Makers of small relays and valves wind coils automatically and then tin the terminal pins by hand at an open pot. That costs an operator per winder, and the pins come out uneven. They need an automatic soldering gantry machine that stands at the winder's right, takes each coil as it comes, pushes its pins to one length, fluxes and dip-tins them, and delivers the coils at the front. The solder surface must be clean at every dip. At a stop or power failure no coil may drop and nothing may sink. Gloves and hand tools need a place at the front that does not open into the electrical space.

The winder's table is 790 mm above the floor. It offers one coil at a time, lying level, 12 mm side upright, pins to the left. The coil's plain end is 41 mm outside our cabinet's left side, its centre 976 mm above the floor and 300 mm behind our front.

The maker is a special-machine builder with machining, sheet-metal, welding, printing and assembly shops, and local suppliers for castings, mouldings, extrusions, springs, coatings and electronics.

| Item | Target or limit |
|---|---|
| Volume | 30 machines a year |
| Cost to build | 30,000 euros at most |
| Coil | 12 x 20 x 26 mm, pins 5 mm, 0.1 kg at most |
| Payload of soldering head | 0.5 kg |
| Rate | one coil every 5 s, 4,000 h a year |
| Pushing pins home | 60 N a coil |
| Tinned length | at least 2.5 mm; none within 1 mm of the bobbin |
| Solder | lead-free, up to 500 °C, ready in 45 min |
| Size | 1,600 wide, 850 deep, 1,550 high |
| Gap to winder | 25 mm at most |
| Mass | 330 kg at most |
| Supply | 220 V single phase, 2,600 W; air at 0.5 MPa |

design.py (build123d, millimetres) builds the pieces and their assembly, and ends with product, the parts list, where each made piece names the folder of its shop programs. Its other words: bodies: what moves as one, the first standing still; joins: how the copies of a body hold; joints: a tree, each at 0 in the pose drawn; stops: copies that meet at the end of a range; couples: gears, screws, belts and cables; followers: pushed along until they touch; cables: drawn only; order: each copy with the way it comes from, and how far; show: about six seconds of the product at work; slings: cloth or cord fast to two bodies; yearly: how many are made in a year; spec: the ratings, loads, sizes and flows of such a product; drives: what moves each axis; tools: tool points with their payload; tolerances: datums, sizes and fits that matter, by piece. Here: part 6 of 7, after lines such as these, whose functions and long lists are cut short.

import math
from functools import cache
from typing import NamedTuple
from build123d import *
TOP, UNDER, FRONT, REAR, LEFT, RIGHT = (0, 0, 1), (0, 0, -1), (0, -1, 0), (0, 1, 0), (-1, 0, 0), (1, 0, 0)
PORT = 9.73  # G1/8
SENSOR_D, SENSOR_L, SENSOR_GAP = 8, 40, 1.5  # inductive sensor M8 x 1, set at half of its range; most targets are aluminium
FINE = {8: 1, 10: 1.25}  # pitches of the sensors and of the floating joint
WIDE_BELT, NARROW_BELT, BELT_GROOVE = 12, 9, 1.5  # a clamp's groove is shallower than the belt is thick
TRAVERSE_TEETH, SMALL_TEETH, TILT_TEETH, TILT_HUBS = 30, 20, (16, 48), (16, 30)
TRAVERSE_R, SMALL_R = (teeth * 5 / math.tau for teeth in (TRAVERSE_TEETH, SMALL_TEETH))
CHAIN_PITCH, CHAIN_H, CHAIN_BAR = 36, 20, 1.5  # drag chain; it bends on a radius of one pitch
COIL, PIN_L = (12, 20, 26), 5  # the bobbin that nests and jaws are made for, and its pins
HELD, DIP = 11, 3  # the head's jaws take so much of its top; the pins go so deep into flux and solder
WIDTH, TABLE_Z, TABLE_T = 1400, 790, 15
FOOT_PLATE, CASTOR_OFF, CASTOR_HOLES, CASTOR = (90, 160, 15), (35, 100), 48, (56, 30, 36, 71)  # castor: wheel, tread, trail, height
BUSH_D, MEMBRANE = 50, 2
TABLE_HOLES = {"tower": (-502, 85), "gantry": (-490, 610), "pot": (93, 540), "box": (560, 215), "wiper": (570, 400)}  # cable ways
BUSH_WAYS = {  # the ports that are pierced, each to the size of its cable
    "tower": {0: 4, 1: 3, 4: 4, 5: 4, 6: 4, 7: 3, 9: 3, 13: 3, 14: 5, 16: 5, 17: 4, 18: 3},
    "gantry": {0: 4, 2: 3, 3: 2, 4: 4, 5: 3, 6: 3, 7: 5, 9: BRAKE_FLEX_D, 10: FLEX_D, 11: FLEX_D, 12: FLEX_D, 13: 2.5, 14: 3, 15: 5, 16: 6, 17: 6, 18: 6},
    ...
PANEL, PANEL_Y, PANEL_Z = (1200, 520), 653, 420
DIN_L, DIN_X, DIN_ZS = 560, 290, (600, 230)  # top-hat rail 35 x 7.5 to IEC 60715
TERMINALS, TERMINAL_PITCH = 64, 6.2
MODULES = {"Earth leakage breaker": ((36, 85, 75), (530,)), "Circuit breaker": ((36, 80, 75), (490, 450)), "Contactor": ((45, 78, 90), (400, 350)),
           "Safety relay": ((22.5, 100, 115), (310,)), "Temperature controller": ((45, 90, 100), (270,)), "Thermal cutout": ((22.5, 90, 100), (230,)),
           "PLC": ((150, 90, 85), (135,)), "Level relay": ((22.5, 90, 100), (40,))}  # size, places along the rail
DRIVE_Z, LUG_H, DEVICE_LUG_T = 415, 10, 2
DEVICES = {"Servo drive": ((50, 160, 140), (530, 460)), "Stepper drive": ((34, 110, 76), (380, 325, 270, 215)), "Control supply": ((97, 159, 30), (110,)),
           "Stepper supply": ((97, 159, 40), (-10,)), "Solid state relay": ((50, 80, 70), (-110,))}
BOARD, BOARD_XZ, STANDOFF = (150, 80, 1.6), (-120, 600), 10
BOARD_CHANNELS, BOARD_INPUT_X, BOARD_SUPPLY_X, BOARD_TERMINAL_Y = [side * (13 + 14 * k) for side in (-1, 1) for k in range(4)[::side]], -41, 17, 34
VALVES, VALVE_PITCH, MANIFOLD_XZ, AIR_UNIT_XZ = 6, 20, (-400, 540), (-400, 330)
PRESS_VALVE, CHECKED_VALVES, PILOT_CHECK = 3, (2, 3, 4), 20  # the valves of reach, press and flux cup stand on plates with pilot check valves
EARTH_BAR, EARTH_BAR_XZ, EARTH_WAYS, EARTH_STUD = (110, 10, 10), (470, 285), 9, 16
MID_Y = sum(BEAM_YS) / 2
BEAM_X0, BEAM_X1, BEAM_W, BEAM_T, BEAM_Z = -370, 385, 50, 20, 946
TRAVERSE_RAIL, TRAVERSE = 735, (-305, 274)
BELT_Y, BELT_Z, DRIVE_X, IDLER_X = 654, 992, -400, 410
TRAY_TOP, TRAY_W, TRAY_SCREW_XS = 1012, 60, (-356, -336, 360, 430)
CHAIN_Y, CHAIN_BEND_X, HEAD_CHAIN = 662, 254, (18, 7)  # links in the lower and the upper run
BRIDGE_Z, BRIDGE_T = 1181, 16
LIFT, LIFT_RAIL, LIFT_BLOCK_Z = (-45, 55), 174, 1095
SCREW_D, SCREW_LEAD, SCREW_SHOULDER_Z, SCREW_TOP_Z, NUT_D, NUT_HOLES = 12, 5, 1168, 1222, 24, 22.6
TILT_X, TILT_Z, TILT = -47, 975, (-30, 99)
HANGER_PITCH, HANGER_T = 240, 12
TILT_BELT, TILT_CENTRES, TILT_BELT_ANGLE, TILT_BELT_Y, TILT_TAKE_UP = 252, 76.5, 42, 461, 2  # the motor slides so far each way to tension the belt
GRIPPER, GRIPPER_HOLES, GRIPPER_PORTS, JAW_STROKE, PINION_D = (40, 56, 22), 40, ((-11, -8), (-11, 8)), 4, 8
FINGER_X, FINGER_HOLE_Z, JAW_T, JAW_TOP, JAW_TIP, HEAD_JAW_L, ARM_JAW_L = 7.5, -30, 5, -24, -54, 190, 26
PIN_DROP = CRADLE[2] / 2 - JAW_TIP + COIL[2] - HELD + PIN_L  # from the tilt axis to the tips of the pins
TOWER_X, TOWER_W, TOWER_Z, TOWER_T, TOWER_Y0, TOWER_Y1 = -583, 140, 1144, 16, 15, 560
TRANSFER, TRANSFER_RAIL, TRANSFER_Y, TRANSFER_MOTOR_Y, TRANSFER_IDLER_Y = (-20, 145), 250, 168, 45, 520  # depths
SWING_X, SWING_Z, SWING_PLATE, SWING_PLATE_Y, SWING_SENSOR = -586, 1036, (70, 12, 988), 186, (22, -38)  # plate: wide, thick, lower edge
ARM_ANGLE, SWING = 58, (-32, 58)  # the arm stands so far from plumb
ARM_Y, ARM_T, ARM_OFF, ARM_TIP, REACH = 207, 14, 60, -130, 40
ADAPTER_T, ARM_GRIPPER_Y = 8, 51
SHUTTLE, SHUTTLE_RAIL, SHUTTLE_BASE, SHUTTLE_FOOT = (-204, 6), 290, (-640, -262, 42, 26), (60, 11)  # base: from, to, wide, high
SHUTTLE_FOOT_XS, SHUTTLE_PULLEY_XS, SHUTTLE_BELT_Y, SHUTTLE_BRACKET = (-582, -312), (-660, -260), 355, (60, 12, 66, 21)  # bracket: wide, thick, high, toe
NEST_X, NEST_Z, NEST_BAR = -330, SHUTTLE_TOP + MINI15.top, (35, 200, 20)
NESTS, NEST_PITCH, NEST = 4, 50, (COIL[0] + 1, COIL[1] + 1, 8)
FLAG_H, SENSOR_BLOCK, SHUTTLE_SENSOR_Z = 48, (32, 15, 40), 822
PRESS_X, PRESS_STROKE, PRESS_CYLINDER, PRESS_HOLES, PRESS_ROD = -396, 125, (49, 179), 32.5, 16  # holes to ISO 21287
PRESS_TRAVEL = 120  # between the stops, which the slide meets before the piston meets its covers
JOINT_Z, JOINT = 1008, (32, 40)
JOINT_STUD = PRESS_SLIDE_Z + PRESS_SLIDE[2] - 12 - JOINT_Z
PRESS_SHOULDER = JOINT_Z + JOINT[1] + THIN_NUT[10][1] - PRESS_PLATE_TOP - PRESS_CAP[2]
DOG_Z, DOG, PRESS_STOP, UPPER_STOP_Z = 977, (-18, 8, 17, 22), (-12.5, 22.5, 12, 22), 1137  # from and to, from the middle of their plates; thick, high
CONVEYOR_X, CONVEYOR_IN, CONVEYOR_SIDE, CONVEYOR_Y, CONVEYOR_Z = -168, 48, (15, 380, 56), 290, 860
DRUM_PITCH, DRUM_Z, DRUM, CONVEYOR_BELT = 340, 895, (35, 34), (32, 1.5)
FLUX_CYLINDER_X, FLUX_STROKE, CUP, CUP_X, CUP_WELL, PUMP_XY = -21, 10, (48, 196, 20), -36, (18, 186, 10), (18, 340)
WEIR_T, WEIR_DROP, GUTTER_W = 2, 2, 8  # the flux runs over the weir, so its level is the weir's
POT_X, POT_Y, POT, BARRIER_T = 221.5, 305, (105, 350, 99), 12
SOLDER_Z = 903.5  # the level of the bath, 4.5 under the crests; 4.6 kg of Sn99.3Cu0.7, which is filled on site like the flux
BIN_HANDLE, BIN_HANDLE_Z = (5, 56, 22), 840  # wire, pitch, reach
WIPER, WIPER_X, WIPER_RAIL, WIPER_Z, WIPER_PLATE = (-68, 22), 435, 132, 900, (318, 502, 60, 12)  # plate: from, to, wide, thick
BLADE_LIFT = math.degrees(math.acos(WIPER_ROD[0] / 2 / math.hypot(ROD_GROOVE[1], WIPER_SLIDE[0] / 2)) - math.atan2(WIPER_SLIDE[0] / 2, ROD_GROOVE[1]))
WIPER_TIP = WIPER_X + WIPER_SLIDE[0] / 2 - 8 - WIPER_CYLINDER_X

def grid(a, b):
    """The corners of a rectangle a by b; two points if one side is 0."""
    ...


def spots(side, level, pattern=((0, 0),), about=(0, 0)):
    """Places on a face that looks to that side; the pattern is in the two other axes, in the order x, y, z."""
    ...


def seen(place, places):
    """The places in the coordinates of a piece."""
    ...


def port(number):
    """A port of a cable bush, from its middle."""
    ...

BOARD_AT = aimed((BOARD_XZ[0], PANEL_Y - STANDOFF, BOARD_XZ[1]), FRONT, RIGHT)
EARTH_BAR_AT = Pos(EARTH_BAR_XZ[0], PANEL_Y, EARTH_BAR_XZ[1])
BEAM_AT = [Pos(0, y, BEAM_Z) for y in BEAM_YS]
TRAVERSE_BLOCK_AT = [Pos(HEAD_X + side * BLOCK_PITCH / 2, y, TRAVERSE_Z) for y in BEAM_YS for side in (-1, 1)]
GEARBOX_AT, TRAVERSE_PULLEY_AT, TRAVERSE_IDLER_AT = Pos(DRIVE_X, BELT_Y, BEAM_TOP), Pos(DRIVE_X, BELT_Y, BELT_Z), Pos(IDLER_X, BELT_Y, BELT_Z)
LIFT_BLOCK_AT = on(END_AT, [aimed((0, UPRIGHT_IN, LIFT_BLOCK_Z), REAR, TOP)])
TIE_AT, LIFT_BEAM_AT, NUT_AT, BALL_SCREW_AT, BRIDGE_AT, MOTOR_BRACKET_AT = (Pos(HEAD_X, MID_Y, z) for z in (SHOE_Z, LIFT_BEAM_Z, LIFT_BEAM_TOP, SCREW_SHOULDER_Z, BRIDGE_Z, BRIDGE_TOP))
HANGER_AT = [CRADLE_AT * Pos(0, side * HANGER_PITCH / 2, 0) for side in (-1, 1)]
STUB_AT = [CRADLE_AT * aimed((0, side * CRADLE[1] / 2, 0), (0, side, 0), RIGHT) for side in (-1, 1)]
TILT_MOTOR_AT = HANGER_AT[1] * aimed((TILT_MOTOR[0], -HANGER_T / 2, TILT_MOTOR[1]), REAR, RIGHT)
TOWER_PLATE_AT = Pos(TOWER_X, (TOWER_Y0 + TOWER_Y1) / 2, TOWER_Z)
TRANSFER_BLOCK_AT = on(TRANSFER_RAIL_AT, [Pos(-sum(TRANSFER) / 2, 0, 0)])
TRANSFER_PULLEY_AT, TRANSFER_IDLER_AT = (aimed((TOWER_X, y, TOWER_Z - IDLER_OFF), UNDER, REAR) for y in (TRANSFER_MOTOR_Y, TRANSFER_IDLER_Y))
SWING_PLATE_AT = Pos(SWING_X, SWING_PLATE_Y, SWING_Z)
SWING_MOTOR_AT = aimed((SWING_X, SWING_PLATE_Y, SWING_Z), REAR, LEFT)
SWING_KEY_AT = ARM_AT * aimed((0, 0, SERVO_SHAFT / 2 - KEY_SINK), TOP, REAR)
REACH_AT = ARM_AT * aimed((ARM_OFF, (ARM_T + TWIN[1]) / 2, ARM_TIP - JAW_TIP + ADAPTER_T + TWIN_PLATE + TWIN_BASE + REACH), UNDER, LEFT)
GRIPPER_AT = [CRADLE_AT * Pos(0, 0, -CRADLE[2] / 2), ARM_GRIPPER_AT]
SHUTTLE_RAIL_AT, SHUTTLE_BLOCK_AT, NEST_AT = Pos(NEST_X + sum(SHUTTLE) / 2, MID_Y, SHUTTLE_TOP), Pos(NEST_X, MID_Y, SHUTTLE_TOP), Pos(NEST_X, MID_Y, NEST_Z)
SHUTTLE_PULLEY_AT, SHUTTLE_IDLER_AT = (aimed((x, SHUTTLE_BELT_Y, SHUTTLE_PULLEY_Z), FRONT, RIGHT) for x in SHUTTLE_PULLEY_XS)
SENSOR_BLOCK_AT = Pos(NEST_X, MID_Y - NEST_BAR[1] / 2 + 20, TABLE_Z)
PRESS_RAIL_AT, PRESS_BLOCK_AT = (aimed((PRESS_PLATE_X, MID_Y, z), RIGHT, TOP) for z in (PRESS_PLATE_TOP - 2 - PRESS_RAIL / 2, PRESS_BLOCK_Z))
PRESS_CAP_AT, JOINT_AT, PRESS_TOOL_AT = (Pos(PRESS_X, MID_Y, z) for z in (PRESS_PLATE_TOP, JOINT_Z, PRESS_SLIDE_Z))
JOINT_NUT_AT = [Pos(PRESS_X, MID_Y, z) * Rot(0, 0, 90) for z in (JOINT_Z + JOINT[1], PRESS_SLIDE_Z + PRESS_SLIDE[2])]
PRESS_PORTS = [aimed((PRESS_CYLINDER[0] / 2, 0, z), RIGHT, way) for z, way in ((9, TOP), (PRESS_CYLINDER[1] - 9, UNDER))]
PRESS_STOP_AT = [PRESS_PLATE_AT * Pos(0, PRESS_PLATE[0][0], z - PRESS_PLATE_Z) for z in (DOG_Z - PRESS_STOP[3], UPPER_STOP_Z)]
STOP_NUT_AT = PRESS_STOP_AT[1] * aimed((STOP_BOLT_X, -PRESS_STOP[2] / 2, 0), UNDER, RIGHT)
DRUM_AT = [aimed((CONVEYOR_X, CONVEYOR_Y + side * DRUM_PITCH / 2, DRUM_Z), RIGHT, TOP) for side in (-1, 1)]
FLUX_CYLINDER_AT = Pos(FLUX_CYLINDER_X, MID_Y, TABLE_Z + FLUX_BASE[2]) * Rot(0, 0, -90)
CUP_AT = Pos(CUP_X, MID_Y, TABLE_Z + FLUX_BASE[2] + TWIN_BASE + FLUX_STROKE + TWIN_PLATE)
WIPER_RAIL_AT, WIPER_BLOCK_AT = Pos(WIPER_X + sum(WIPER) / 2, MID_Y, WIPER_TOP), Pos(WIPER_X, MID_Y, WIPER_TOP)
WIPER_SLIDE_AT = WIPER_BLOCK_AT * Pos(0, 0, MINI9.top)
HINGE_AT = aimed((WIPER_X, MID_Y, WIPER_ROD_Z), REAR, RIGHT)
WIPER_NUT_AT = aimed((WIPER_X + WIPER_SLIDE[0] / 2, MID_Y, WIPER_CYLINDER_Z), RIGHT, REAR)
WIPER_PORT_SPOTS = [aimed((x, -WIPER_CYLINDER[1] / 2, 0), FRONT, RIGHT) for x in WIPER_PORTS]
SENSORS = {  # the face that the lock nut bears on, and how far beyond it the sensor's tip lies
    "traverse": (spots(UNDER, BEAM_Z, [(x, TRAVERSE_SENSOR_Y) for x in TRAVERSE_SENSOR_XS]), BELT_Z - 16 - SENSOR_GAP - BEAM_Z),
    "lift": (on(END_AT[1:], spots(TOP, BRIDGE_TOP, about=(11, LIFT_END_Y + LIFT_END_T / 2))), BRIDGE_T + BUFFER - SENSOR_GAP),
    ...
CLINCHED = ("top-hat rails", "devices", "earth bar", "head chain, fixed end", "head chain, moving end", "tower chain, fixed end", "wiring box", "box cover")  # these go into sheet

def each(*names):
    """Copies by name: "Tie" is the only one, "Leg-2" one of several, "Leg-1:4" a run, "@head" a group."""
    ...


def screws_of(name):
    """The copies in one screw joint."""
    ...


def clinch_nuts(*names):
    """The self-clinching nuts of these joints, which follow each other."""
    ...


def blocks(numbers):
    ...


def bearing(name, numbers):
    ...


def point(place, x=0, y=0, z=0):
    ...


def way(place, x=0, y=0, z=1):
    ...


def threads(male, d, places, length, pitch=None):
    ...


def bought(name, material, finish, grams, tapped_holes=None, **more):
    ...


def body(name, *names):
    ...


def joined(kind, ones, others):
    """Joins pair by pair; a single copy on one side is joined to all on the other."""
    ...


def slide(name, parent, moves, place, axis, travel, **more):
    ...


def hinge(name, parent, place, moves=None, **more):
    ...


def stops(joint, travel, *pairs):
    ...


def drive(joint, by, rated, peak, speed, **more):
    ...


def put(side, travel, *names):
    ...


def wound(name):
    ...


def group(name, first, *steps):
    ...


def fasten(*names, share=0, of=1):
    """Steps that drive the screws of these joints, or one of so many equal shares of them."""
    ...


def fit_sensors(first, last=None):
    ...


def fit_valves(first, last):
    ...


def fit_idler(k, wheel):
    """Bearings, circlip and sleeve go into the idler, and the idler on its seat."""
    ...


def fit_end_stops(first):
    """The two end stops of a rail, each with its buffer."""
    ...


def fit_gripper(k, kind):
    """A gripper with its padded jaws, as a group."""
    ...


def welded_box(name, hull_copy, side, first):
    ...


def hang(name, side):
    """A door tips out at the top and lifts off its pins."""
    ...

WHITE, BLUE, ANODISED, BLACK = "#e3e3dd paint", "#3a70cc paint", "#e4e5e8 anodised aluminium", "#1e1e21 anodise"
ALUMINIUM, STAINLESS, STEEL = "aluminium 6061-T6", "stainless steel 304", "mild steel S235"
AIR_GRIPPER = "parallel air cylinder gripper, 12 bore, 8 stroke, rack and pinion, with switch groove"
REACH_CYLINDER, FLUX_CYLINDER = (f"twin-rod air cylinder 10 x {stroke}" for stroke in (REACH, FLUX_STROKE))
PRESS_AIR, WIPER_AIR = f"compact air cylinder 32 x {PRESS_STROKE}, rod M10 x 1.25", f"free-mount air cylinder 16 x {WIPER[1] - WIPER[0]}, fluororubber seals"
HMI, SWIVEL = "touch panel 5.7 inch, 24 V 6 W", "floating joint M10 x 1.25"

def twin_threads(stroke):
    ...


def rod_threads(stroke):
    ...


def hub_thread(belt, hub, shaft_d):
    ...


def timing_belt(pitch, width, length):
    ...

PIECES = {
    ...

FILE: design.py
    "Tilt motor pulley": bought("flanged timing pulley, HTD 3M, 16 teeth for a belt 9 wide, bore 5", "aluminium", "aluminium", 9, hub_thread(NARROW_BELT, TILT_HUBS[0], 5)),
    "Tilt pulley": bought("flanged timing pulley, HTD 3M, 48 teeth for a belt 9 wide, bore 10", "aluminium", "aluminium", 72, hub_thread(NARROW_BELT, TILT_HUBS[1], 10)),
    "Traverse belt": timing_belt(5, WIDE_BELT, 2 * (IDLER_X - DRIVE_X) + 5 * TRAVERSE_TEETH),
    "Transfer belt": timing_belt(5, NARROW_BELT, 2 * (TRANSFER_IDLER_Y - TRANSFER_MOTOR_Y) + 5 * SMALL_TEETH),
    "Shuttle belt": timing_belt(5, NARROW_BELT, 2 * (SHUTTLE_PULLEY_XS[1] - SHUTTLE_PULLEY_XS[0]) + 5 * SMALL_TEETH),
    "Tilt belt": timing_belt(3, NARROW_BELT, TILT_BELT),
    "Conveyor belt": bought("endless elastic conveyor belt 32 x 1.5, 755 long", "rubber NBR", "#5f927c rubber", 45, flexible=True),
    "Head drag chain": bought("drag chain 20 x 56 with dividers, radius 36, 28 links", "PA6", "#343438 plastic", 180, flexible=True),  # hinged links
    "Tower drag chain": bought("drag chain 20 x 36, radius 36, 11 links", "PA6", "#343438 plastic", 50, flexible=True),  # hinged links

    "Gripper": bought(AIR_GRIPPER, "aluminium", ANODISED, 105, threads(False, 4, spots(TOP, 0, grid(0, GRIPPER_HOLES)), 10)),
    "Gripper finger": bought(AIR_GRIPPER, "steel", "ground steel", 36, threads(False, 3, spots(RIGHT, FINGER_X, grid(16, 0), (0, FINGER_HOLE_Z)), 6)),
    "Gripper pinion": bought(AIR_GRIPPER, "steel", "ground steel", 3),
    "Reach cylinder": bought(REACH_CYLINDER, "aluminium", ANODISED, 120, twin_threads(REACH)),
    "Reach rods": bought(REACH_CYLINDER, "steel", "stainless steel", 55, rod_threads(REACH)),
    "Flux cylinder": bought(FLUX_CYLINDER, "aluminium", ANODISED, 85, twin_threads(FLUX_STROKE)),
    "Flux rods": bought(FLUX_CYLINDER, "steel", "stainless steel", 42, rod_threads(FLUX_STROKE)),
    "Press cylinder": bought(PRESS_AIR, "aluminium", ANODISED, 720, threads(False, 6, spots(UNDER, 0, grid(PRESS_HOLES, PRESS_HOLES)), 14) + threads(False, PORT, PRESS_PORTS, 7, 0.907)),
    "Press piston rod": bought(PRESS_AIR, "steel", "chrome", 310, threads(True, 10, spots(TOP, PRESS_SHOULDER), 19, 1.25)),
    "Floating joint": bought(SWIVEL, "steel", "#3c4658 paint", 170, threads(False, 10, spots(TOP, JOINT[1]), 16, 1.25)),
    "Floating joint stud": bought(SWIVEL, "steel", "zinc steel", 58, threads(True, 10, spots(TOP, -26), -26 - JOINT_STUD, 1.25)),
    "Wiper cylinder": bought(WIPER_AIR, "aluminium", ANODISED, 180, threads(False, 4, spots(LEFT, 0, grid(21, 0)), 10) + threads(False, 5, WIPER_PORT_SPOTS, 5)),
    "Wiper piston rod": bought(WIPER_AIR, "steel", "chrome", 38, threads(True, 5, spots(LEFT, WIPER_TIP), 16)),
    "Speed controller": bought("elbow speed controller M5, tube 4", "brass", "nickel", 8, threads(True, 5, spots(TOP, 0), 3.6)),
    "Push-in fitting": bought("straight push-in connector, stud M5, tube 4", "brass", "nickel", 4, threads(True, 5, spots(TOP, 0), 3.6)),
    "Large speed controller": bought("elbow speed controller G1/8, tube 6", "brass", "#e6e6e2 plastic", 22, threads(True, PORT, spots(TOP, 0), 5.6, 0.907)),

    "Flux pump": bought("two-channel peristaltic pump 24 V 5 W, feed 40 and return 80 ml/min", "PP", "black plastic", 140),  # it shuts both hoses at rest, so the tank can't drain into the cup
    "Hose barb": bought("hose barb M5 x 10 for a tube 4, PVDF", "PVDF", "white plastic", 0.8, threads(True, 5, spots(TOP, 0), 10)),
    "Heater": bought("square cartridge heater 10 x 10 x 260, 230 V 750 W, with glass fibre leads", STAINLESS, "stainless steel", 125),
    "Block thermocouple": bought("thermocouple type K, M6, with long neck, to 800 C", STAINLESS, "stainless steel", 23, threads(True, 6, spots(TOP, 0), 10)),
    "Bath thermocouple": bought("angled thermocouple type K for solder baths, titanium sheath 4, with lug", "titanium grade 2", "titanium", 9),
    "Rim stud": bought("weld stud M5 x 10, ISO 13918 PT, titanium", "titanium grade 2", "titanium", 0.9, threads(True, 5, spots(TOP, 10), 10)),
    "Pot earth stud": bought("titanium earth weld stud M6 x 16 with nickel ring terminal, toothed washer and nut", "titanium grade 2", "titanium", 5),
    "Pot earth screw": bought("stainless earth screw M6 x 12 with nickel ring terminal and toothed washer", STAINLESS, "stainless steel", 7, threads(True, 6, spots(TOP, 0), 9)),
    "Bin handle": bought(f"weld-on bow handle, wire {BIN_HANDLE[0]}, {BIN_HANDLE[1]} pitch", STAINLESS, "stainless steel", 14),
    "Wiring box": bought("heater terminal box 230 V 16 A with ceramic terminals and earth terminal", "steel", "zinc steel", 280),
    "Ceramic spacer": bought("steatite spacer 16 x 5.5 x 32", "ceramic", "white ceramic", 15),
    "Lead bush": bought("steatite lead-through bush for a 10 hole, bore 6", "ceramic", "white ceramic", 1.8),
    "Pot liner": bought("microporous insulation, 1000 C, cut to the pot", "ceramic fibre", "white", 480),
}

# Threads in made pieces that a lock nut works against
for name, place, key, depth in (("Rear beam", BEAM_AT[1], "traverse", BEAM_T), ("Bridge", BRIDGE_AT, "lift", BRIDGE_T), ("Front hanger", HANGER_AT[0], "tilt", HANGER_T),
                                ("Tower plate", TOWER_PLATE_AT, "transfer", TOWER_T), ("Swing plate", SWING_PLATE_AT, "swing", SWING_PLATE[1]), ("Sensor block", SENSOR_BLOCK_AT, "shuttle", SENSOR_BLOCK[1])):
    PIECES[name]["threads"] = threads(False, SENSOR_D, seen(place, SENSORS[key][0]), depth, FINE[SENSOR_D])
PIECES["Press slide"]["threads"] = threads(False, 10, seen(PRESS_TOOL_AT, JOINT_NUT_AT[1:]), 16, FINE[10])
PIECES["Press stop"]["threads"] = threads(False, 6, seen(PRESS_STOP_AT[1], [STOP_NUT_AT]), PRESS_STOP[3])
PIECES["Wiper slide"]["threads"] = threads(False, 5, seen(WIPER_SLIDE_AT, [WIPER_NUT_AT]), 10)
PIECES["Foot plate"]["threads"] = threads(False, 16, spots(TOP, FOOT_PLATE[2] / 2), FOOT_PLATE[2])

BODIES = {
    "frame": each("Table"),
    "carriage": body("carriage", *blocks("1:4"), "Shoe-1:2", "Head plate-1:2", "Tie", "Bridge", "Bearing housing", "Motor bracket", "Belt bracket", "Belt clamp", "Chain bracket", "Lift rail-1:2",
                     clinch_nuts("head chain, moving end"),
                     "Lift servo", "Lift encoder", "Bearing 7000 outer-1:2", "Bearing 698 outer", "Shoe dowel-1:4", "Small dowel-1:2", "Buffer-3:6", "Sensor-4", "Sensor nut-4", "Speed controller-11:12", "Push-in fitting-1:2"),
    "traverse pulley": body("traverse pulley", "Traverse servo shaft", "Key-1", "Traverse pulley"),
    "traverse idler": each("Traverse idler", "Bearing 6900 outer-1:2", "Circlip-1"),
    "lift rotor": body("lift rotor", "Lift servo shaft", "Coupling", "Ball screw", "Bearing nut", "Bearing 7000 inner-1:2", "Bearing 698 inner"),
    "lift slide": body("lift slide", *blocks("5:6"), "Lift end-1:2", "Lift beam", "Ball nut", "Front hanger", "Rear hanger", "Tilt motor", "Tilt belt", "Bearing 6800 outer-1:2",
                       "Sensor-5", "Sensor nut-5"),
    "tilt rotor": body("tilt rotor", "Tilt motor shaft", "Tilt motor pulley"),
    "cradle": body("cradle", "Cradle", "Stub shaft-1:2", "Bearing 6800 inner-1:2", "Tilt pulley", "Gripper-1", "O-ring-1:2", "Speed controller-1:2", "Level probe", "Reed switch-9"),
    "head jaw": body("head jaw", "Gripper finger-1", "Head jaw-1", "Head pad-1"),
    "head counter jaw": body("head counter jaw", "Gripper finger-2", "Head jaw-2", "Head pad-2"),
    "head pinion": each("Gripper pinion-1"),
    "transfer pulley": body("transfer pulley", "Stepper shaft-1", "Small pulley-1"),
    "transfer idler": each("Small idler-1", "Bearing 6900 outer-3:4", "Circlip-2"),
    "transfer carriage": body("transfer carriage", *blocks("7:8"), "Transfer plate", "Belt anchor", "Belt gib", "Swing plate", "Swing motor", "Sensor-7", "Sensor nut-7"),
    "arm": body("arm", "Swing motor shaft", "Key-2", "Swing arm", "Reach cylinder", "Speed controller-5:6", "Reed switch-1:2"),
    "reach slide": body("reach slide", "Reach rods", "Gripper adapter", "Gripper-2", "O-ring-3:4", "Speed controller-3:4", "Reed switch-10"),
    "arm jaw": body("arm jaw", "Gripper finger-3", "Arm jaw-1", "Arm pad-1"),
    "arm counter jaw": body("arm counter jaw", "Gripper finger-4", "Arm jaw-2", "Arm pad-2"),
    "arm pinion": each("Gripper pinion-2"),
    "shuttle pulley": body("shuttle pulley", "Stepper shaft-2", "Small pulley-2"),
    "shuttle idler": each("Small idler-2", "Bearing 6900 outer-5:6", "Circlip-3"),
    "shuttle": body("shuttle", *blocks(9), "Nest bar", "Shuttle clamp", "Shuttle flag"),
    "press slide": body("press slide", *blocks(10), "Press piston rod", "Floating joint", "Floating joint stud", "Rod nut-1:2", "Slide plate", "Press slide", "Press dog", "Small dowel-5",
                        "Press tool", "Press pad"),
    "drive drum": body("drive drum", "Gear motor shaft", "Drum-1", "Bearing 6800 inner-3:4"),
    "idle drum": each("Drum-2", "Bearing 6800 inner-5:6"),
    "flux cup": body("flux cup", "Flux rods", "Flux cup", "Hose barb-1:2"),
    "wiper": body("wiper", "Wiper block", "Wiper block caps", "Wiper piston rod", "Nut M5-1", "Wiper slide", "Hinge pin"),
    "blade": body("blade", "Wiper rod-1:2", "Blade holder", "Wiper blade"),
}

BUSHES = [f"{name.title()} bush" for name in BUSH_WAYS]
JOINS = [
    *joined("weld", "Sill-1:2", "Leg-1:4"), *joined("weld", "Cross tube-1:2", "Leg-1, Leg-3, Leg-2, Leg-4"), *joined("weld", "Top rail-1:2", "Leg-1:4"),
    *joined("weld", "End rail-1:2", "Top rail-1:2, Top rail-1:2"), *joined("weld", "Cross tube-3", "Top rail-1:2"), *joined("weld", "Foot plate-1:4", "Leg-1:4"),
    *joined("weld", "Top rail-1:2", "Table pad-1:6"), *joined("weld", "Top rail-1:2", "Door lug-1:8"), *joined("weld", "Top rail-2", "Door lug-9:10"), *joined("weld", "Sill-1:2", "Door pin-1:8"),
    *joined("weld", "Panel bar-1:2", "Leg-3:4, Leg-3:4"), *joined("weld", "Floor", "Sill-1:2, Cross tube-1:2"), *joined("weld", "Left panel, Right panel", "Leg-1, Leg-3, Leg-2, Leg-4"),
    *joined("weld", "Left door, Right door", "Left recess, Right recess"),
    *joined("weld", "Reject bin, Flux tank, Pot casing, Crucible, Dross bin-1:2", "Reject bin side-1:2, Flux tank side-1:2, Pot casing side-1:2, Crucible side-1:2, Dross bin side-1:4"),
    *joined("weld", "Pot rim-1:2", "Crucible side-1:2"), *joined("weld", "Pot rim-2", "Rim stud, Pot earth stud"), *joined("weld", "Dross bin-1:2", "Bin handle-1:2"),
    *joined("magnet", "Door magnet-1:2", "Rear panel-1:2"),
    *joined("rests", "Parts tray, Reject bin, Dross bin-1:2", "Table"), *joined("rests", "Flux deck", "Flux bracket-1:2"), *joined("rests", "Flux tank", "Flux deck"),
    *joined("rests", "Crucible", "Heater block"),
    *joined("press", ", ".join(BUSHES) + ", Dowel-1:8", "Table"), *joined("press", "Stub shaft-1:2", "Cradle"), *joined("press", "Hinge pin", "Wiper slide"),
    *joined("press", "Post dowel-1:8", "Gantry post-1:4, Gantry post-1:4"), *joined("press", "Shoe dowel-1:4", "Shoe-1:2"),
    *joined("press", "Small dowel-1:5", "Head plate-1, Head plate-1, Press plate, Press plate, Slide plate"),
    *joined("press", "Bearing 6800 inner-1:6", "Stub shaft-1:2, Drum-1, Drum-1:2, Drum-2"), *joined("press", "Bearing 698 inner", "Ball screw"),
    *joined("press", "Bearing 6800 outer-1:3, Bearing 6800 outer-5", "Front hanger, Rear hanger, Conveyor right side, Conveyor right side"), *joined("press", "Bearing 698 outer", "Tie"),
    *joined("press", "Bearing 6900 outer-1:6", "Traverse idler, Small idler-1:2"), *joined("snap", "Circlip-1:3", "Traverse idler, Small idler-1:2"),
    *joined("glue", "Head pad-1:2, Arm pad-1:2, Press pad", "Head jaw-1:2, Arm jaw-1:2, Press tool"),
    *joined("press", clinch_nuts(*CLINCHED[:3]) + ", Clinch nut M3-1:6", "Electrical panel"),
    *[join for name, sheet in zip(CLINCHED[3:], ("Chain tray", "Chain bracket", "Tower bracket", "Pot casing", "Box base")) for join in joined("press", clinch_nuts(name), sheet)],
    *joined("clamp", "Reed switch-1:8", "Reach cylinder, Flux cylinder, Wiper cylinder, Press cylinder"), *joined("clamp", "Reed switch-9:10", "Gripper-1:2"),
    *joined("snap", "Earth leakage breaker, Circuit breaker-1:2, Contactor-1:2, Safety relay, Temperature controller, Thermal cutout, PLC, Level relay", "Top-hat rail-1"),
    *joined("snap", "Terminal strip", "Top-hat rail-2"),
    *joined("glue", "Touch screen", "Touch panel"),
    *joined("weld", "Earth stud-1:5", "Floor, Left door, Right door, Rear panel-1:2"),  # only the stud is welded; terminal and nut go on with the wiring
    *joined("glue", "Lead bush-1:3", "Pot casing"),  # ceramic cement
]

TRAVERSE_RATIO, SMALL_RATIO, PINION_RATIO = (math.degrees(1 / radius) for radius in (TRAVERSE_R, SMALL_R, PINION_D / 2))  # degrees a mm
GRIP, PRESS, FLUX = (0, JAW_STROKE), (0, PRESS_TRAVEL), (0, FLUX_STROKE)

JOINTS = [
    slide("traverse", "frame", "carriage", TRAVERSE_BLOCK_AT[0], RIGHT, TRAVERSE, after={"lift": LIFT[1]}),
    hinge("traverse pulley", "frame", TRAVERSE_PULLEY_AT), hinge("traverse idler", "frame", TRAVERSE_IDLER_AT),
    slide("lift", "carriage", "lift slide", LIFT_BLOCK_AT[0], TOP, LIFT, after={"traverse": NEST_X - TILT_X}), hinge("lift rotor", "carriage", BALL_SCREW_AT),
    hinge("tilt", "lift slide", STUB_AT[0], "cradle", range=list(TILT), after={"lift": LIFT[1]}), hinge("tilt rotor", "lift slide", TILT_MOTOR_AT),
    slide("transfer", "frame", "transfer carriage", TRANSFER_BLOCK_AT[0], REAR, TRANSFER),
    hinge("transfer pulley", "frame", TRANSFER_PULLEY_AT), hinge("transfer idler", "frame", TRANSFER_IDLER_AT),
    hinge("swing", "transfer carriage", SWING_MOTOR_AT * Rot(180, 0, 0), "arm", range=list(SWING)),
    slide("reach", "arm", "reach slide", REACH_AT, way(REACH_AT), (0, REACH)),
    *[joint for kind, parent, at in zip(("head", "arm"), ("cradle", "reach slide"), GRIPPER_AT) for joint in (
        slide(f"{kind} grip", parent, f"{kind} jaw", at * Pos(0, 10, -12), way(at, 1, 0, 0), GRIP), hinge(f"{kind} pinion", parent, at * Pos(0, 0, -6)),
        slide(f"{kind} counter grip", parent, f"{kind} counter jaw", at * Pos(0, -10, -12), way(at, -1, 0, 0), GRIP))],
    slide("shuttle", "frame", "shuttle", SHUTTLE_BLOCK_AT, RIGHT, SHUTTLE),
    hinge("shuttle pulley", "frame", SHUTTLE_PULLEY_AT), hinge("shuttle idler", "frame", SHUTTLE_IDLER_AT),
    slide("press", "frame", "press slide", PRESS_BLOCK_AT, TOP, PRESS),
    hinge("conveyor", "frame", DRUM_AT[0], "drive drum"), hinge("idle drum", "frame", DRUM_AT[1]),
    slide("flux", "frame", "flux cup", FLUX_CYLINDER_AT, TOP, FLUX),
    slide("wiper", "frame", "wiper", WIPER_BLOCK_AT, RIGHT, WIPER), hinge("blade", "wiper", HINGE_AT, range=[0, round(BLADE_LIFT, 2)]),
]

COUPLES = [
    {"follows": "traverse pulley", "drive": "traverse", "ratio": TRAVERSE_RATIO, "between": each("Traverse pulley", "Belt clamp"), "belt": "Traverse belt-1"},
    {"follows": "traverse idler", "drive": "traverse pulley", "between": each("Traverse idler", "Traverse pulley"), "belt": "Traverse belt-1"},
    {"follows": "lift rotor", "drive": "lift", "ratio": -360 / SCREW_LEAD, "between": each("Ball screw", "Ball nut"), "unit": True},
    {"follows": "tilt rotor", "drive": "tilt", "between": each("Tilt motor pulley", "Tilt pulley"), "belt": "Tilt belt-1"},
    {"follows": "transfer pulley", "drive": "transfer", "ratio": SMALL_RATIO, "between": each("Small pulley-1", "Belt gib"), "belt": "Transfer belt-1"},
    {"follows": "transfer idler", "drive": "transfer pulley", "between": each("Small idler-1", "Small pulley-1"), "belt": "Transfer belt-1"},
    {"follows": "shuttle pulley", "drive": "shuttle", "ratio": -SMALL_RATIO, "between": each("Small pulley-2", "Shuttle clamp"), "belt": "Shuttle belt-1"},
    {"follows": "shuttle idler", "drive": "shuttle pulley", "between": each("Small idler-2", "Small pulley-2"), "belt": "Shuttle belt-1"},
    {"follows": "idle drum", "drive": "conveyor", "between": each("Drum-2", "Drum-1"), "belt": "Conveyor belt-1"},
    *[couple for k, kind in ((1, "head"), (2, "arm")) for couple in (
        {"follows": f"{kind} pinion", "drive": f"{kind} grip", "ratio": -PINION_RATIO, "between": each(f"Gripper pinion-{k}", f"Gripper finger-{2 * k - 1}"), "unit": True},
        {"follows": f"{kind} counter grip", "drive": f"{kind} pinion", "ratio": -1 / PINION_RATIO, "between": each(f"Gripper finger-{2 * k}", f"Gripper pinion-{k}"), "unit": True})],
]

STOPS = [
    *stops("traverse", TRAVERSE, ("Shoe-2", "Buffer-11"), ("Shoe-2", "Buffer-12")),
    *stops("lift", LIFT, ("Lift beam", "Buffer-3"), ("Lift end-1", "Buffer-5")),
    *stops("transfer", TRANSFER, ("Transfer plate", "Buffer-7"), ("Transfer plate", "Buffer-8")),
    *stops("shuttle", SHUTTLE, ("Nest bar", "Buffer-9"), ("Nest bar", "Buffer-10")),
    *stops("press", PRESS, ("Press dog", "Press stop-1"), ("Press dog", "Stop bolt")),
    *stops("blade", (0, round(BLADE_LIFT, 2)), ("Wiper rod-1", screws_of("blade depth")[0]), ("Wiper rod-1", "Wiper slide")),
    *stops("reach", (0, REACH), ("Reach rods", "Reach cylinder")), *stops("flux", FLUX, ("Flux rods", "Flux cylinder")), *stops("wiper", WIPER, ("Wiper piston rod", "Wiper cylinder")),
    *stops("head grip", GRIP, ("Gripper finger-1", "Gripper-1")), *stops("arm grip", GRIP, ("Gripper finger-3", "Gripper-2")),
]

# Steppers are rated at half their holding torque, cylinders at 0.5 MPa less friction
DRIVES = [
    drive("traverse", ("Traverse servo", "Traverse servo shaft"), 143, 430, 500),
    drive("lift", ("Lift servo", "Lift servo shaft"), 720, 2100, 150, brake=True),
    drive("tilt", ("Tilt motor", "Tilt motor shaft"), 0.8, 1.5, 180, brake=True),
    drive("head grip", ("Gripper-1", "Gripper finger-1"), 45, 56, 50),
    drive("transfer", ("Stepper-1", "Stepper shaft-1"), 38, 70, 200),
    drive("swing", ("Swing motor", "Swing motor shaft"), 5.7, 10, 180, brake=True),
    drive("reach", ("Reach cylinder", "Reach rods"), 45, 78, 150),
    drive("arm grip", ("Gripper-2", "Gripper finger-3"), 45, 56, 50),
    drive("shuttle", ("Stepper-2", "Stepper shaft-2"), 38, 70, 200),
    drive("press", ("Press cylinder", "Press piston rod"), 300, 400, 200),
    drive("conveyor", ("Gear motor", "Gear motor shaft"), 0.5, 1.2, 360),
    drive("flux", ("Flux cylinder", "Flux rods"), 70, 78, 50),
    drive("wiper", ("Wiper cylinder", "Wiper piston rod"), 80, 100, 90),
]

ORDER = [
    # the welded frame, on its feet
    {"put": each("Leg-1:4")}, put(UNDER, 60, "Sill-1:2"), put(UNDER, 60, "Cross tube-1:2"), put(UNDER, 20, "Foot plate-1:4"), put(TOP, 600, "Floor"), put(TOP, 20, "Earth stud-1"), put(REAR, 60, "Panel bar-1:2"),
    put(LEFT, 30, "Left panel"), put(RIGHT, 30, "Right panel"), put(TOP, 60, "Top rail-1:2"), put(TOP, 60, "End rail-1:2"), put(TOP, 60, "Cross tube-3"), put(TOP, 20, "Table pad-1:6"),
    put(FRONT, 60, "Door lug-1:4", "Door pin-1:4"), put(REAR, 60, "Door lug-5:10", "Door pin-5:8"), put(REAR, 12, "Door magnet-1:2"),
    put(UNDER, 20, "Castor fork-1:4", "Castor wheel-1:4"), *fasten("castors"),
    *[step for k in range(1, 5) for step in (group(f"foot {k}", f"Levelling foot-{k}, Levelling foot stud-{k}", put(TOP, 50, f"Nut M16-{k}")), put(UNDER, 40, f"@foot {k}"))],
    # control gear
    group("panel", "Electrical panel", put(REAR, 5, clinch_nuts(*CLINCHED[:3]), "Clinch nut M3-1:6"), put(FRONT, 20, "Top-hat rail-1:2", "Earth bar"), *fasten("top-hat rails", "earth bar"),
          put(FRONT, 20, "Servo drive-1:2", "Stepper drive-1:4", "Control supply", "Stepper supply", "Solid state relay", "Valve manifold", "Air unit"), *fasten("devices"),
          put(FRONT, 20, "Earth leakage breaker", "Circuit breaker-1:2", "Contactor-1:2", "Safety relay", "Temperature controller", "Thermal cutout", "PLC", "Level relay", "Terminal strip"),
          put(LEFT, 8, "Check valve"), put(FRONT, 20, "Standoff-1:6"), put(FRONT, 20, "Output board"), *fasten("board")),
    put(FRONT, 700, "@panel"), *fasten("panel"),
    put(RIGHT, 20, "Main switch collar", "Main switch knob", "Mains inlet", "Air inlet"), {"put": each("Main switch", "Lock nut M20-1:2"), "path": [[-80, 0, 0], [0, -650, 0]]},
    put(UNDER, 20, "Winder socket"), put(TOP, 20, "Lock nut M20-3"),
    group("table", "Table", put(UNDER, 20, "Earth screw")), put(TOP, 30, "@table"), *fasten("table"), put(TOP, 20, *BUSHES),
    # conveyor
    *[step for k in (1, 2) for step in (group(f"conveyor leg {k}", f"Conveyor foot-{k}", put(TOP, 10, f"Conveyor leg-{k}"), *fasten("conveyor legs", share=k - 1, of=2)), put(TOP, 30, f"@conveyor leg {k}"))],
    *fasten("conveyor feet"), put(RIGHT, 20, "Conveyor left side"), *fasten("conveyor mount"), put(RIGHT, 20, "Conveyor bed", "Cross bar-1:2"), *fasten("conveyor left"), put(RIGHT, 10, "Wave washer-1:2"),
    *[step for k in (1, 2) for step in (group(f"drum {k}", f"Drum-{k}", put(RIGHT, 10, *bearing("6800", 2 * k + 1)), put(LEFT, 10, *bearing("6800", 2 * k + 2))), put(RIGHT, 20, f"@drum {k}"))],
    wound("Conveyor belt"), group("conveyor drive", "Conveyor right side", put(RIGHT, 30, "Gear motor", "Gear motor shaft"), *fasten("gear motor")), put(RIGHT, 30, "@conveyor drive"),
    *fasten("conveyor right", "drum"),
    # shuttle
    put(TOP, 20, "Shuttle motor bracket", "Shuttle idler bracket"), *fasten("shuttle brackets"),
    group("shuttle motor", "Stepper-2, Stepper shaft-2", put(FRONT, 30, "Small pulley-2"), *fasten("shuttle pulley")), put(REAR, 40, "@shuttle motor"), *fasten("shuttle motor"),
    *fit_idler(3, "Small idler-2"), put(REAR, 10, "Washer-5"), *fasten("shuttle idler"), put(REAR, 15, "Nut M6-2"),
    put(TOP, 20, "Shuttle foot-1:2"), put(TOP, 50, "Shuttle base"), *fasten("shuttle base"), put(TOP, 20, "Shuttle rail"), *fasten("shuttle rail"), put(RIGHT, 90, *blocks(9)),
    *fit_end_stops(3), *fasten("shuttle stops"),
    put(TOP, 20, "Sensor block"), *fasten("sensor block"), *fit_sensors(8), wound("Shuttle belt"), {"put": each("Shuttle clamp"), "path": [[0, 0, -3], [0, 30, 0]]},
    group("nests", "Nest bar", put(FRONT, 10, "Shuttle flag"), *fasten("flag")), put(TOP, 60, "@nests"), *fasten("nest bar", "shuttle clamp"),
    # press
    group("press stand", "Press foot", put(TOP, 10, "Press column"), put(LEFT, 10, "Press gusset"), *fasten("press column", "press gusset foot", "press gusset")),
    put(TOP, 30, "@press stand"), *fasten("press foot"),
    group("press head", "Press plate", put(RIGHT, 20, "Press rail"), *fasten("press rail"), put(UNDER, 70, *blocks(10)), put(RIGHT, 20, "Slide plate"), *fasten("slide plate"),
          put(FRONT, 20, "Press stop-1:2"), put(FRONT, 20, "Press dog"), put(FRONT, 25, "Small dowel-3:5"), *fasten("dog", "press stops"),
          group("stop bolt", "Stop bolt", put(TOP, 35, "Nut M6-3")), put(UNDER, 30, "@stop bolt"),
          group("ram", "Press slide", group("press tool", "Press tool", put(UNDER, 5, "Press pad")), put(UNDER, 20, "@press tool"), *fasten("press tool"),
                group("joint", "Floating joint, Floating joint stud", put(UNDER, 25, "Rod nut-2")), put(TOP, 20, "@joint")),
          put(RIGHT, 30, "@ram"), *fasten("press slide"),
          group("press cylinder", "Press cylinder, Press piston rod", put(UNDER, 190, "Press cap"), *fasten("press cylinder"), put(UNDER, 25, "Rod nut-1"),
                put(RIGHT, 10, "Large speed controller-1:2"), put(REAR, 10, "Reed switch-7:8")),
          put(TOP, 30, "@press cylinder"), *fasten("press cap")),
    put(RIGHT, 30, "@press head"), *fasten("press plate"),
    # flux station
    group("flux station", "Flux base", put(TOP, 10, "Flux bracket-1:2", "Flux cylinder", "Flux rods", "Flux pump"), *fasten("flux brackets", "flux cylinder", "pump"), *fit_valves(7, 8),
          put(REAR, 10, "Reed switch-3:4"), put(TOP, 40, "Deck tab-1:6"), *fasten("tabs"), group("cup", "Flux cup", put(UNDER, 15, "Hose barb-1:2")), put(TOP, 30, "@cup"), *fasten("cup")),
    put(TOP, 30, "@flux station"), *fasten("flux base"), put(TOP, 20, "Flux deck"), welded_box("flux tank", "Flux tank", "Flux tank side", 1), put(TOP, 20, "@flux tank"),
    # solder pot
    put(TOP, 20, "Heat barrier"), welded_box("casing", "Pot casing", "Pot casing side", 1), put(TOP, 20, "@casing"), put(FRONT, 5, clinch_nuts("wiring box")), put(TOP, 110, "Pot liner"), put(TOP, 110, "Ceramic spacer-1:2"),
    group("heater", "Heater block", put(TOP, 20, "Heater-1:2"), *fasten("heaters"), put(REAR, 12, "Pot earth screw")), put(TOP, 80, "@heater"),
    put(UNDER, 10, "Spring washer-1:2"), {"put": screws_of("pot"), "path": [[0, 0, -160], [0, -400, 0]]}, put(REAR, 60, "Block thermocouple"), put(REAR, 10, "Lead bush-1:3"), put(REAR, 20, "Wiring box"), *fasten("wiring box"),
    group("crucible", "Crucible", put(FRONT, 10, "Crucible side-1"), put(REAR, 10, "Crucible side-2"), put(TOP, 10, "Pot rim-1:2"), put(TOP, 10, "Rim stud", "Pot earth stud")),
    put(TOP, 60, "@crucible"), put(TOP, 50, "Bath thermocouple"), put(TOP, 12, "Nut M5-2"),
    put(FRONT, 20, "Pot bracket-1"), put(REAR, 20, "Pot bracket-2"), *fasten("pot brackets"), put(TOP, 20, "Bin stop"), *fasten("bin stop"),
    # dross wiper
    group("wiper stand", "Wiper foot", put(TOP, 10, "Wiper stand"), *fasten("wiper stand")), put(TOP, 30, "@wiper stand"), *fasten("wiper foot"),
    group("wiper bed", "Wiper plate", put(TOP, 10, "Wiper bracket"), *fasten("wiper bracket")), put(TOP, 30, "@wiper bed"), *fasten("wiper plate"),
    put(RIGHT, 60, "Wiper cylinder", "Wiper piston rod"), *fasten("wiper cylinder"), *fit_valves(9, 10), put(REAR, 10, "Reed switch-5:6"), put(LEFT, 20, "Nut M5-1"),
    put(LEFT, 30, "Wiper rail"), *fasten("wiper rail"), put(LEFT, 140, "Wiper block", "Wiper block caps"),
    group("wiper", "Wiper slide", put(UNDER, 20, "Wiper rod-1:2"), put(REAR, 55, "Hinge pin"), *fasten("blade depth"),
          put(LEFT, 10, "Blade holder"), put(LEFT, 10, "Wiper blade"), *fasten("blade holder", "blade")),
    {"put": each("@wiper"), "path": [[-20, 0, 0], [0, 0, 60]]}, *fasten("wiper slide"),
    # gantry
    put(TOP, 20, "Dowel-1:8"),
    *[step for k in range(1, 5) for step in (
        group(f"post {k}", f"Gantry post-{k}", put(UNDER, 12, f"Post dowel-{k}"), put(TOP, 12, f"Post dowel-{4 + k}"), put(UNDER, 15, f"Gantry foot-{k}"), put(TOP, 130, f"Gantry gusset-{k}"),
              *fasten("post feet", "gusset feet", "gusset posts", share=k - 1, of=4)), put(TOP, 30, f"@post {k}"))],
    *fasten("gantry feet"), put(TOP, 20, "Front beam"),
    group("rear beam", "Rear beam", *fit_sensors(1, 3), put(TOP, 20, "Jack block"), *fasten("jack block"), put(TOP, 20, "Idler slide"), *fasten("idler slide", "jack"),
          *fit_idler(1, "Traverse idler"), *fasten("traverse idler")),
    put(TOP, 30, "@rear beam"), put(TOP, 30, "Left stop-1:2"), *fasten("beams", "left stops"), put(TOP, 20, "Traverse rail-1:2"), *fasten("traverse rails"), put(RIGHT, 430, *blocks("1:4")),
    put(RIGHT, 20, "Right stop-1:2"), *fasten("right stops"), put(RIGHT, 15, "Buffer-1", "Buffer-11"), put(LEFT, 15, "Buffer-2", "Buffer-12"),
    group("traverse drive", "Drive plate", put(UNDER, 50, "Traverse servo", "Traverse servo shaft"), *fasten("gearbox"), put(LEFT, 10, "Key-1"), put(TOP, 30, "Traverse pulley"), *fasten("traverse pulley")),
    put(TOP, 190, "@traverse drive"), *fasten("drive plate"),
    # head
    put(TOP, 20, "Shoe-1:2"), *fasten("shoes"), put(TOP, 15, "Buffer-3:4", "Shoe dowel-1:4"), put(REAR, 20, "Belt bracket"), *fasten("belt bracket"), wound("Traverse belt"),
    {"put": each("Belt clamp"), "path": [[0, 3, 0], [0, 0, 40]]}, *fasten("belt clamp"),
    group("tie", "Tie", put(TOP, 10, *bearing("698", 1))), put(RIGHT, 100, "@tie"), *fasten("tie"),
    group("lift", "Cradle", put(FRONT, 20, "Stub shaft-1"), put(REAR, 20, "Stub shaft-2"), put(FRONT, 40, *bearing("6800", 1)), put(REAR, 40, *bearing("6800", 2)),
          fit_gripper(1, "head"), put(UNDER, 20, "@head gripper"), *fasten("head gripper"), *fit_valves(1, 2), put(UNDER, 20, "Level probe"), put(FRONT, 40, "Front hanger"), put(REAR, 40, "Rear hanger"),
          put(FRONT, 40, "Tilt motor", "Tilt motor shaft"), *fasten("tilt motor"), put(REAR, 30, "Tilt motor pulley", "Tilt pulley"), *fasten("tilt pinion", "tilt pulley"), wound("Tilt belt"),
          *fit_sensors(5), put(TOP, 20, "Lift beam"), *fasten("hangers"), put(TOP, 120, "Ball screw", "Ball nut"), *fasten("ball nut"),
          group("housing", "Bearing housing", put(TOP, 20, *bearing("7000", 1)), put(TOP, 20, *bearing("7000", 2))), put(TOP, 60, "@housing"), put(TOP, 45, "Bearing nut")),
    put(TOP, 120, "@lift"),
    *[step for k, inward in ((1, REAR), (2, FRONT)) for step in (
        group(f"upright {k}", f"Head plate-{k}", put(inward, 20, f"Lift rail-{k}"), *fasten("lift rails", share=k - 1, of=2), put(TOP, 120, *blocks(4 + k)), put(inward, 20, f"Lift end-{k}"),
              *fasten("lift ends", share=k - 1, of=2)), put(TOP, 100, f"@upright {k}"))],
    *fasten("uprights", "lift beam"), put(TOP, 12, "Small dowel-1:2"),
    group("bridge", "Bridge", put(TOP, 10, "Motor bracket"), *fasten("motor bracket"), put(UNDER, 15, "Buffer-5:6"), *fit_sensors(4), *fit_valves(11, 12),
          put(UNDER, 8, "Push-in fitting-1:2")),
    put(TOP, 60, "@bridge"), *fasten("bridge", "housing"), put(TOP, 60, "Coupling"), put(TOP, 40, "Lift servo", "Lift encoder", "Lift servo shaft"), *fasten("lift motor", "coupling, screw", "coupling, motor"),
    group("chain tray", "Chain tray", put(UNDER, 5, clinch_nuts("head chain, fixed end"))), put(REAR, 60, "@chain tray"), *fasten("chain tray"),
    group("chain bracket", "Chain bracket", put(UNDER, 5, clinch_nuts("head chain, moving end"))), put(REAR, 20, "@chain bracket"), *fasten("chain bracket"),
    put(REAR, 60, "Head drag chain"), *fasten("head chain, fixed end", "head chain, moving end"),
    # tower
    put(TOP, 25, "Short stud-1:4"), put(TOP, 25, "Tower post-1:4"), put(TOP, 25, "Long stud, thread lock-1:4"), put(TOP, 45, "Nut M12-1:4"),
    group("tower", "Tower plate", put(UNDER, 20, "Transfer rail-1:2"), *fasten("transfer rails"), put(FRONT, 100, *blocks("7:8")), *fit_end_stops(1), *fasten("transfer stops"), *fit_sensors(6),
          group("transfer motor", "Stepper-1, Stepper shaft-1", put(UNDER, 30, "Small pulley-1"), *fasten("transfer pulley")), put(TOP, 40, "@transfer motor"), *fasten("transfer motor"),
          *fit_idler(2, "Small idler-1"), put(TOP, 10, "Washer-4"), *fasten("transfer idler"), put(TOP, 15, "Nut M6-1"),
          group("transfer carriage", "Transfer plate", put(UNDER, 10, "Swing plate"), *fasten("swing plate"), put(TOP, 10, "Belt anchor"), *fasten("anchor")),
          wound("Transfer belt"), put(UNDER, 30, "@transfer carriage"), *fasten("transfer plate"), {"put": each("Belt gib"), "path": [[3, 0, 0], [0, 60, 0], [0, 0, -30]]}, *fasten("gib"),
          put(FRONT, 40, "Swing motor", "Swing motor shaft"), *fasten("swing motor"), put(way(SWING_KEY_AT), 10, "Key-2"), *fit_sensors(7),
          group("arm", "Swing arm", put(REAR, 20, "Reach cylinder", "Reach rods"), *fasten("reach cylinder"), *fit_valves(5, 6), put(way(REACH_AT, -1, 0, 0), 10, "Reed switch-1:2"),
                fit_gripper(2, "arm"), group("hand", "Gripper adapter", put(way(REACH_AT), 10, "@arm gripper"), *fasten("arm gripper"), *fit_valves(3, 4)), put(way(REACH_AT), 20, "@hand"), *fasten("adapter")),
          put(REAR, 30, "@arm"), *fasten("arm"), group("tower bracket", "Tower bracket", put(UNDER, 5, clinch_nuts("tower chain, fixed end"))), put(RIGHT, 20, "@tower bracket"), *fasten("tower bracket"),
          put(RIGHT, 50, "Tower drag chain"), *fasten("tower chain, fixed end", "tower chain, moving end")),
    put(TOP, 50, "@tower"), put(TOP, 20, "Nut M12-5:8"), put(TOP, 30, "Sensor plug"), put(RIGHT, 40, "Motor plug"),
    # operator box, trays and doors
    group("box base", "Box base", put(RIGHT, 5, *each(clinch_nuts("box cover"))[:2]), put(LEFT, 5, *each(clinch_nuts("box cover"))[2:])), put(TOP, 20, "@box base"), *fasten("box base"),
    group("box", "Operator box", put(TOP, 40, "Touch panel", "Touch screen"), *fasten("touch panel"), put(TOP, 20, "Stop button collar", "Stop button", "Start button collar-1:2", "Start button-1:2"),
          put(UNDER, 20, "Stop contacts", "Start contacts-1:2")),
    put(TOP, 80, "@box"), *fasten("box cover"),
    put(FRONT, 130, "Parts tray"), welded_box("reject bin", "Reject bin", "Reject bin side", 1), put(REAR, 300, "@reject bin"),
    *[group(f"dross bin {k}", f"Dross bin-{k}", put(LEFT, 10, f"Dross bin side-{2 * k - 1}"), put(RIGHT, 10, f"Dross bin side-{2 * k}"), put(FRONT, 10, f"Bin handle-{k}")) for k in (1, 2)],
    {"put": each("@dross bin 1"), "path": [[-10, 0, 0], [0, 0, 130]]}, put(REAR, 400, "@dross bin 2"),
    *[step for k in (1, 2) for step in (
        group(f"rear panel {k}", f"Rear panel-{k}", put(FRONT, 20, f"Earth stud-{3 + k}"), put(REAR, 20, f"Handle-{3 + 2 * k}:{4 + 2 * k}", f"Handle end-{5 + 4 * k}:{8 + 4 * k}"),
              *fasten("rear handles", share=k - 1, of=2)), hang(f"@rear panel {k}", -1))],
    *fasten("rear panels"),
    group("left door", "Left door", put(REAR, 20, "Left recess", "Earth stud-2"), put(FRONT, 20, "Handle-1:2", "Handle end-1:4"), *fasten("left handles")),
    group("right door", "Right door", put(REAR, 20, "Right recess", "Earth stud-3"), put(FRONT, 20, "Handle-3:4", "Handle end-5:8"), *fasten("right handles"),
          put(FRONT, 20, "Fan guard", "Filter mat"), put(REAR, 20, "Fan", "Fan impeller"), *fasten("fan")),
    hang("@left door", 1), hang("@right door", 1), *fasten("doors"),
]

# The stations: traverse, shuttle and transfer positions, and the lift that brings the pins to their depth in nest, flux and solder, and just over the belt
AT_NESTS, AT_POT, AT_CONVEYOR = (x - TILT_X for x in (NEST_X, POT_X - 15, CONVEYOR_X))
UNDER_ARM, UNDER_PRESS, LAST_NEST = SWING_X + ARM_OFF - NEST_X, PRESS_X - NEST_X, MID_Y + (NESTS - 1) / 2 * NEST_PITCH - ARM_Y - ARM_GRIPPER_Y
FLUX_Z = CUP_AT.position.Z + FLUX_STROKE + CUP[2] - WEIR_DROP
IN_NESTS, IN_FLUX, IN_SOLDER, ON_BELT = (z + PIN_DROP - TILT_Z for z in (NEST_Z + NEST_BAR[2] - NEST[2] - PIN_L, FLUX_Z - DIP, SOLDER_Z - DIP, DRUM_Z + DRUM[0] / 2 + CONVEYOR_BELT[1] + 1))
CLEAR = LIFT[1] - 3
SHOW = [
    {"move": {"flux": FLUX_STROKE, "lift": IN_FLUX, "press": PRESS_TRAVEL, "swing": SWING[1], "wiper": WIPER[0]}, "seconds": 0.7},
    {"move": {"lift": CLEAR, "flux": 0, "wiper": WIPER[1], "shuttle": UNDER_ARM, "transfer": LAST_NEST}, "seconds": 1.1},
    {"move": {"traverse": AT_POT, "reach": REACH}, "seconds": 0.6},
    {"move": {"lift": IN_SOLDER, "arm grip": JAW_STROKE}, "seconds": 0.5},
    {"move": {"lift": CLEAR, "reach": 0}, "seconds": 0.4},
    {"move": {"tilt": 65, "traverse": AT_POT - 70, "shuttle": UNDER_PRESS}, "seconds": 0.7},
    {"move": {"traverse": AT_CONVEYOR, "tilt": 0, "swing": 0, "press": 0}, "seconds": 0.7},
    {"move": {"lift": ON_BELT}, "seconds": 0.2},
    {"move": {"head grip": JAW_STROKE, "press": PRESS_TRAVEL / 2}, "seconds": 0.3},
    {"move": {"lift": CLEAR, "press": PRESS_TRAVEL, "conveyor": 100}, "seconds": 0.3},
    {"move": {"traverse": AT_NESTS, "shuttle": 0, "transfer": 0, "conveyor": 350}, "seconds": 0.7},
    {"move": {"lift": IN_NESTS}, "seconds": 0.7},
    {"move": {"head grip": 0, "arm grip": 0}, "seconds": 0.2},
    {"move": {"lift": CLEAR}, "seconds": 0.7},
]

# Electrics
#   220 V 16 A     mains inlet, main switch, earth leakage breaker
#   Earth          from the inlet to the earth bar on the panel, and from there to frame, table, doors, rear panels, terminal strip and the pot's wiring box,
#                  and on to heater block and crucible; the two servos have an earth core in their motor cables
#   220 V 10 A     breaker 1 and contactor 1 feed both servo drives (8.4 A peak) and the stepper supply
#   220 V 10 A     breaker 2, contactor 2 and the solid state relay feed the two heaters (6.3 A)
#   48 V 7.3 A     stepper supply: four stepper drives of 4.2 A peak
#   24 V 6.5 A     control supply, by the terminal strip: PLC, safety relay, temperature controller, cut-out, level relay, touch panel; the fan has its own lead
#   24 V switched  contact 3 of the safety relay (6 A) feeds the output board and the dump valve, 1.3 A in all
#   Traverse       servo drive 1: motor and encoder cables by the gantry bush; the two limit sensors on the drive's own inputs, home sensor on PLC X1
#   Lift           servo drive 2: motor, brake and encoder, each by its own cable through the head chain; the drive's output lifts the brake; home sensor on X3
#   Tilt           stepper drive 1: motor and brake through the head chain; the drive's output lifts the brake; home sensor on X4
#   Transfer       stepper drive 2 by the tower bush; home sensor on X6
#   Swing          stepper drive 3: motor and brake through the tower chain; the drive's output lifts the brake; home sensor on X7
#   Shuttle        stepper drive 4 by the gantry bush; home sensor on X10
#   Level          the level relay's own 5 V go through the head chain to the probe, and come back from the stud on the crucible; its output on X5
#   Cylinders      PLC Y10 to Y15 switch the six valves through the output board; eight reed switches on X11 to X20, those of the grippers on X0 and X2
#   Conveyor, pump PLC Y16 and Y17 through the output board, 0.6 A at most
#   Pot            the bath's thermocouple goes to the temperature controller, which pulses the solid state relay; the touch panel sets and shows it through
#                  the PLC's RS-485, and its ready contact on X23 holds the cycle until the solder is molten;
#                  the block's thermocouple goes to the cut-out, whose contact lies in the coil of contactor 2, and its signal on X24
#   Buttons        start on X21; the stop button's two contacts go to the safety relay, which drops both contactors, the output board and the dump valve,
#                  and tells the PLC on X22; it closes again only by the reset button, whose loop runs through the mirror contacts of both contactors
#   At a stop      every drive loses its power and the three brakes close; the grippers' valves rest shut and draw air ahead of the dump valve, through a
#                  check valve, so the coils stay held; pilot checks hold press, reach and flux cup, and the cup's valve rests with it raised;
#                  the reach's two tubes must still be swapped at its valve, or the last air drives it down;
#                  the wiper's cylinder is vented, and refills slowly
#   Fan            runs whenever the 24 V rail is on
#   Head chain     every lead in it is continuous-flex, those of the sensors and the probe too; each motor, brake and encoder cable has a lane of its own


def cable(d, finish, *legs, bend=0):
    """A cable through the corners of its legs, each leg (body, corners...); the corners are rounded."""
    corners = [(leg[0], Vector(corner)) for leg in legs for corner in leg[1:]]
    runs = [b - a for (_, a), (_, b) in zip(corners, corners[1:])]
    through = [(*corners[0], runs[0])]
    for k, ((owner, corner), before, after) in enumerate(zip(corners[1:], runs, runs[1:])):
        room = min(before.length * (0.48 if k else 0.9), after.length * (0.48 if k < len(runs) - 2 else 0.9))
        cut = min((bend or 5 * d) * math.tan(math.radians(before.get_angle(after)) / 2), room)
        if cut > 0.5:
            through += [(owner, corner - before.normalized() * cut, before), (owner, corner + after.normalized() * cut, after)]
    through.append((*corners[-1], runs[-1]))
    return {"d": d, "finish": finish, "through": [[owner, [round(v, 1) for v in at], [round(v, 3) for v in run.normalized()]] for owner, at, run in through]}


def flex_cable(d, cores, *legs):
    """A slim cable for the head's drag chain, laid to the chain's radius."""
    return {"bought": f"continuous-flex drag chain cable {cores}, {d} across, 300 V, ETFE cores, PUR sheath, 10 million cycles at 7.5 x d", **cable(d, BLACK_CABLE, *legs, bend=CHAIN_PITCH)}


def twin(finish, *legs, bend=0):
    """Two cores side by side."""
    return [cable(1.4, finish, *[(leg[0], *[Vector(corner) + (side, side, side) for corner in leg[1:]]) for leg in legs], bend=bend or 12) for side in (-0.45, 0.45)]


def terminal(name, k=0, slot=0):
    """A terminal on the front of the control gear; slots count from its middle."""
    if name in MODULES:
        (_, height, depth), xs = MODULES[name]
        return xs[k] + 5 * (abs(slot) // 2) * (-1) ** slot, PANEL_Y - 0.7 * depth, DIN_ZS[0] + math.copysign(0.38 * height, slot)
    if name in DEVICES:
        (width, _, depth), xs = DEVICES[name]
        return xs[k] - width / 2 + 10, PANEL_Y - depth - 10, DRIVE_Z + 12 * slot
    return {"Strip": (DIN_X + 4 * TERMINAL_PITCH * (slot + 0.5), PANEL_Y - 48, DIN_ZS[1]),
            "Earth": point(EARTH_BAR_AT, 10 * (slot - (EARTH_WAYS - 1) / 2), -EARTH_BAR[1]),
            "Valve": (MANIFOLD_XZ[0] + (k - (VALVES - 1) / 2) * VALVE_PITCH, PANEL_Y - 55 - PILOT_CHECK * (k in CHECKED_VALVES), MANIFOLD_XZ[1] + 15 * slot),
            "Board": point(BOARD_AT, slot, BOARD_TERMINAL_Y * k, BOARD[2])}[name]


def link(d, finish, start, end):
    """A lead between two terminals, in front of the panel."""
    y = PANEL_Y - 185 + 6 * d * (max(start[0], end[0]) < 420)
    return cable(d, finish, ("frame", start, (start[0], y, start[2]), (end[0], y, end[2]), end))


def rise(start, hole, number, z):
    """From a terminal, along under the table and up through that port of a bush, to the height z."""
    u, v = port(number)
    x, y = TABLE_HOLES[hole][0] + u, TABLE_HOLES[hole][1] + v
    lane, high = 465 + v / 2, 685 + u / 2
    return "frame", start, (start[0], lane, start[2]), (start[0], lane, high), *[(x, lane, high)] * (abs(x - start[0]) > 60), (x, y, high), (x, y, z)


def on_table(start, number, *corners):
    """Up through the pot's bush, and over the table to the first corner."""
    return rise(start, "pot", number, TABLE_Z + MEMBRANE + 6 * BUSH_WAYS["pot"][number]), ("frame", *corners)


def head_chain(start, number, y, out=0):
    """Up to the head's drag chain and through it, y from its middle and so far outside its middle line."""
    low, high, turn = TRAY_TOP + CHAIN_H / 2 - out, TRAY_TOP + CHAIN_H / 2 + 2 * CHAIN_PITCH + out, CHAIN_BEND_X + 32 + out
    return [rise(start, "gantry", number, 880), ("frame", (-485, CHAIN_Y + y, low), (turn, CHAIN_Y + y, low), (turn, CHAIN_Y + y, high)), ("carriage", (-48, CHAIN_Y + y, high))]
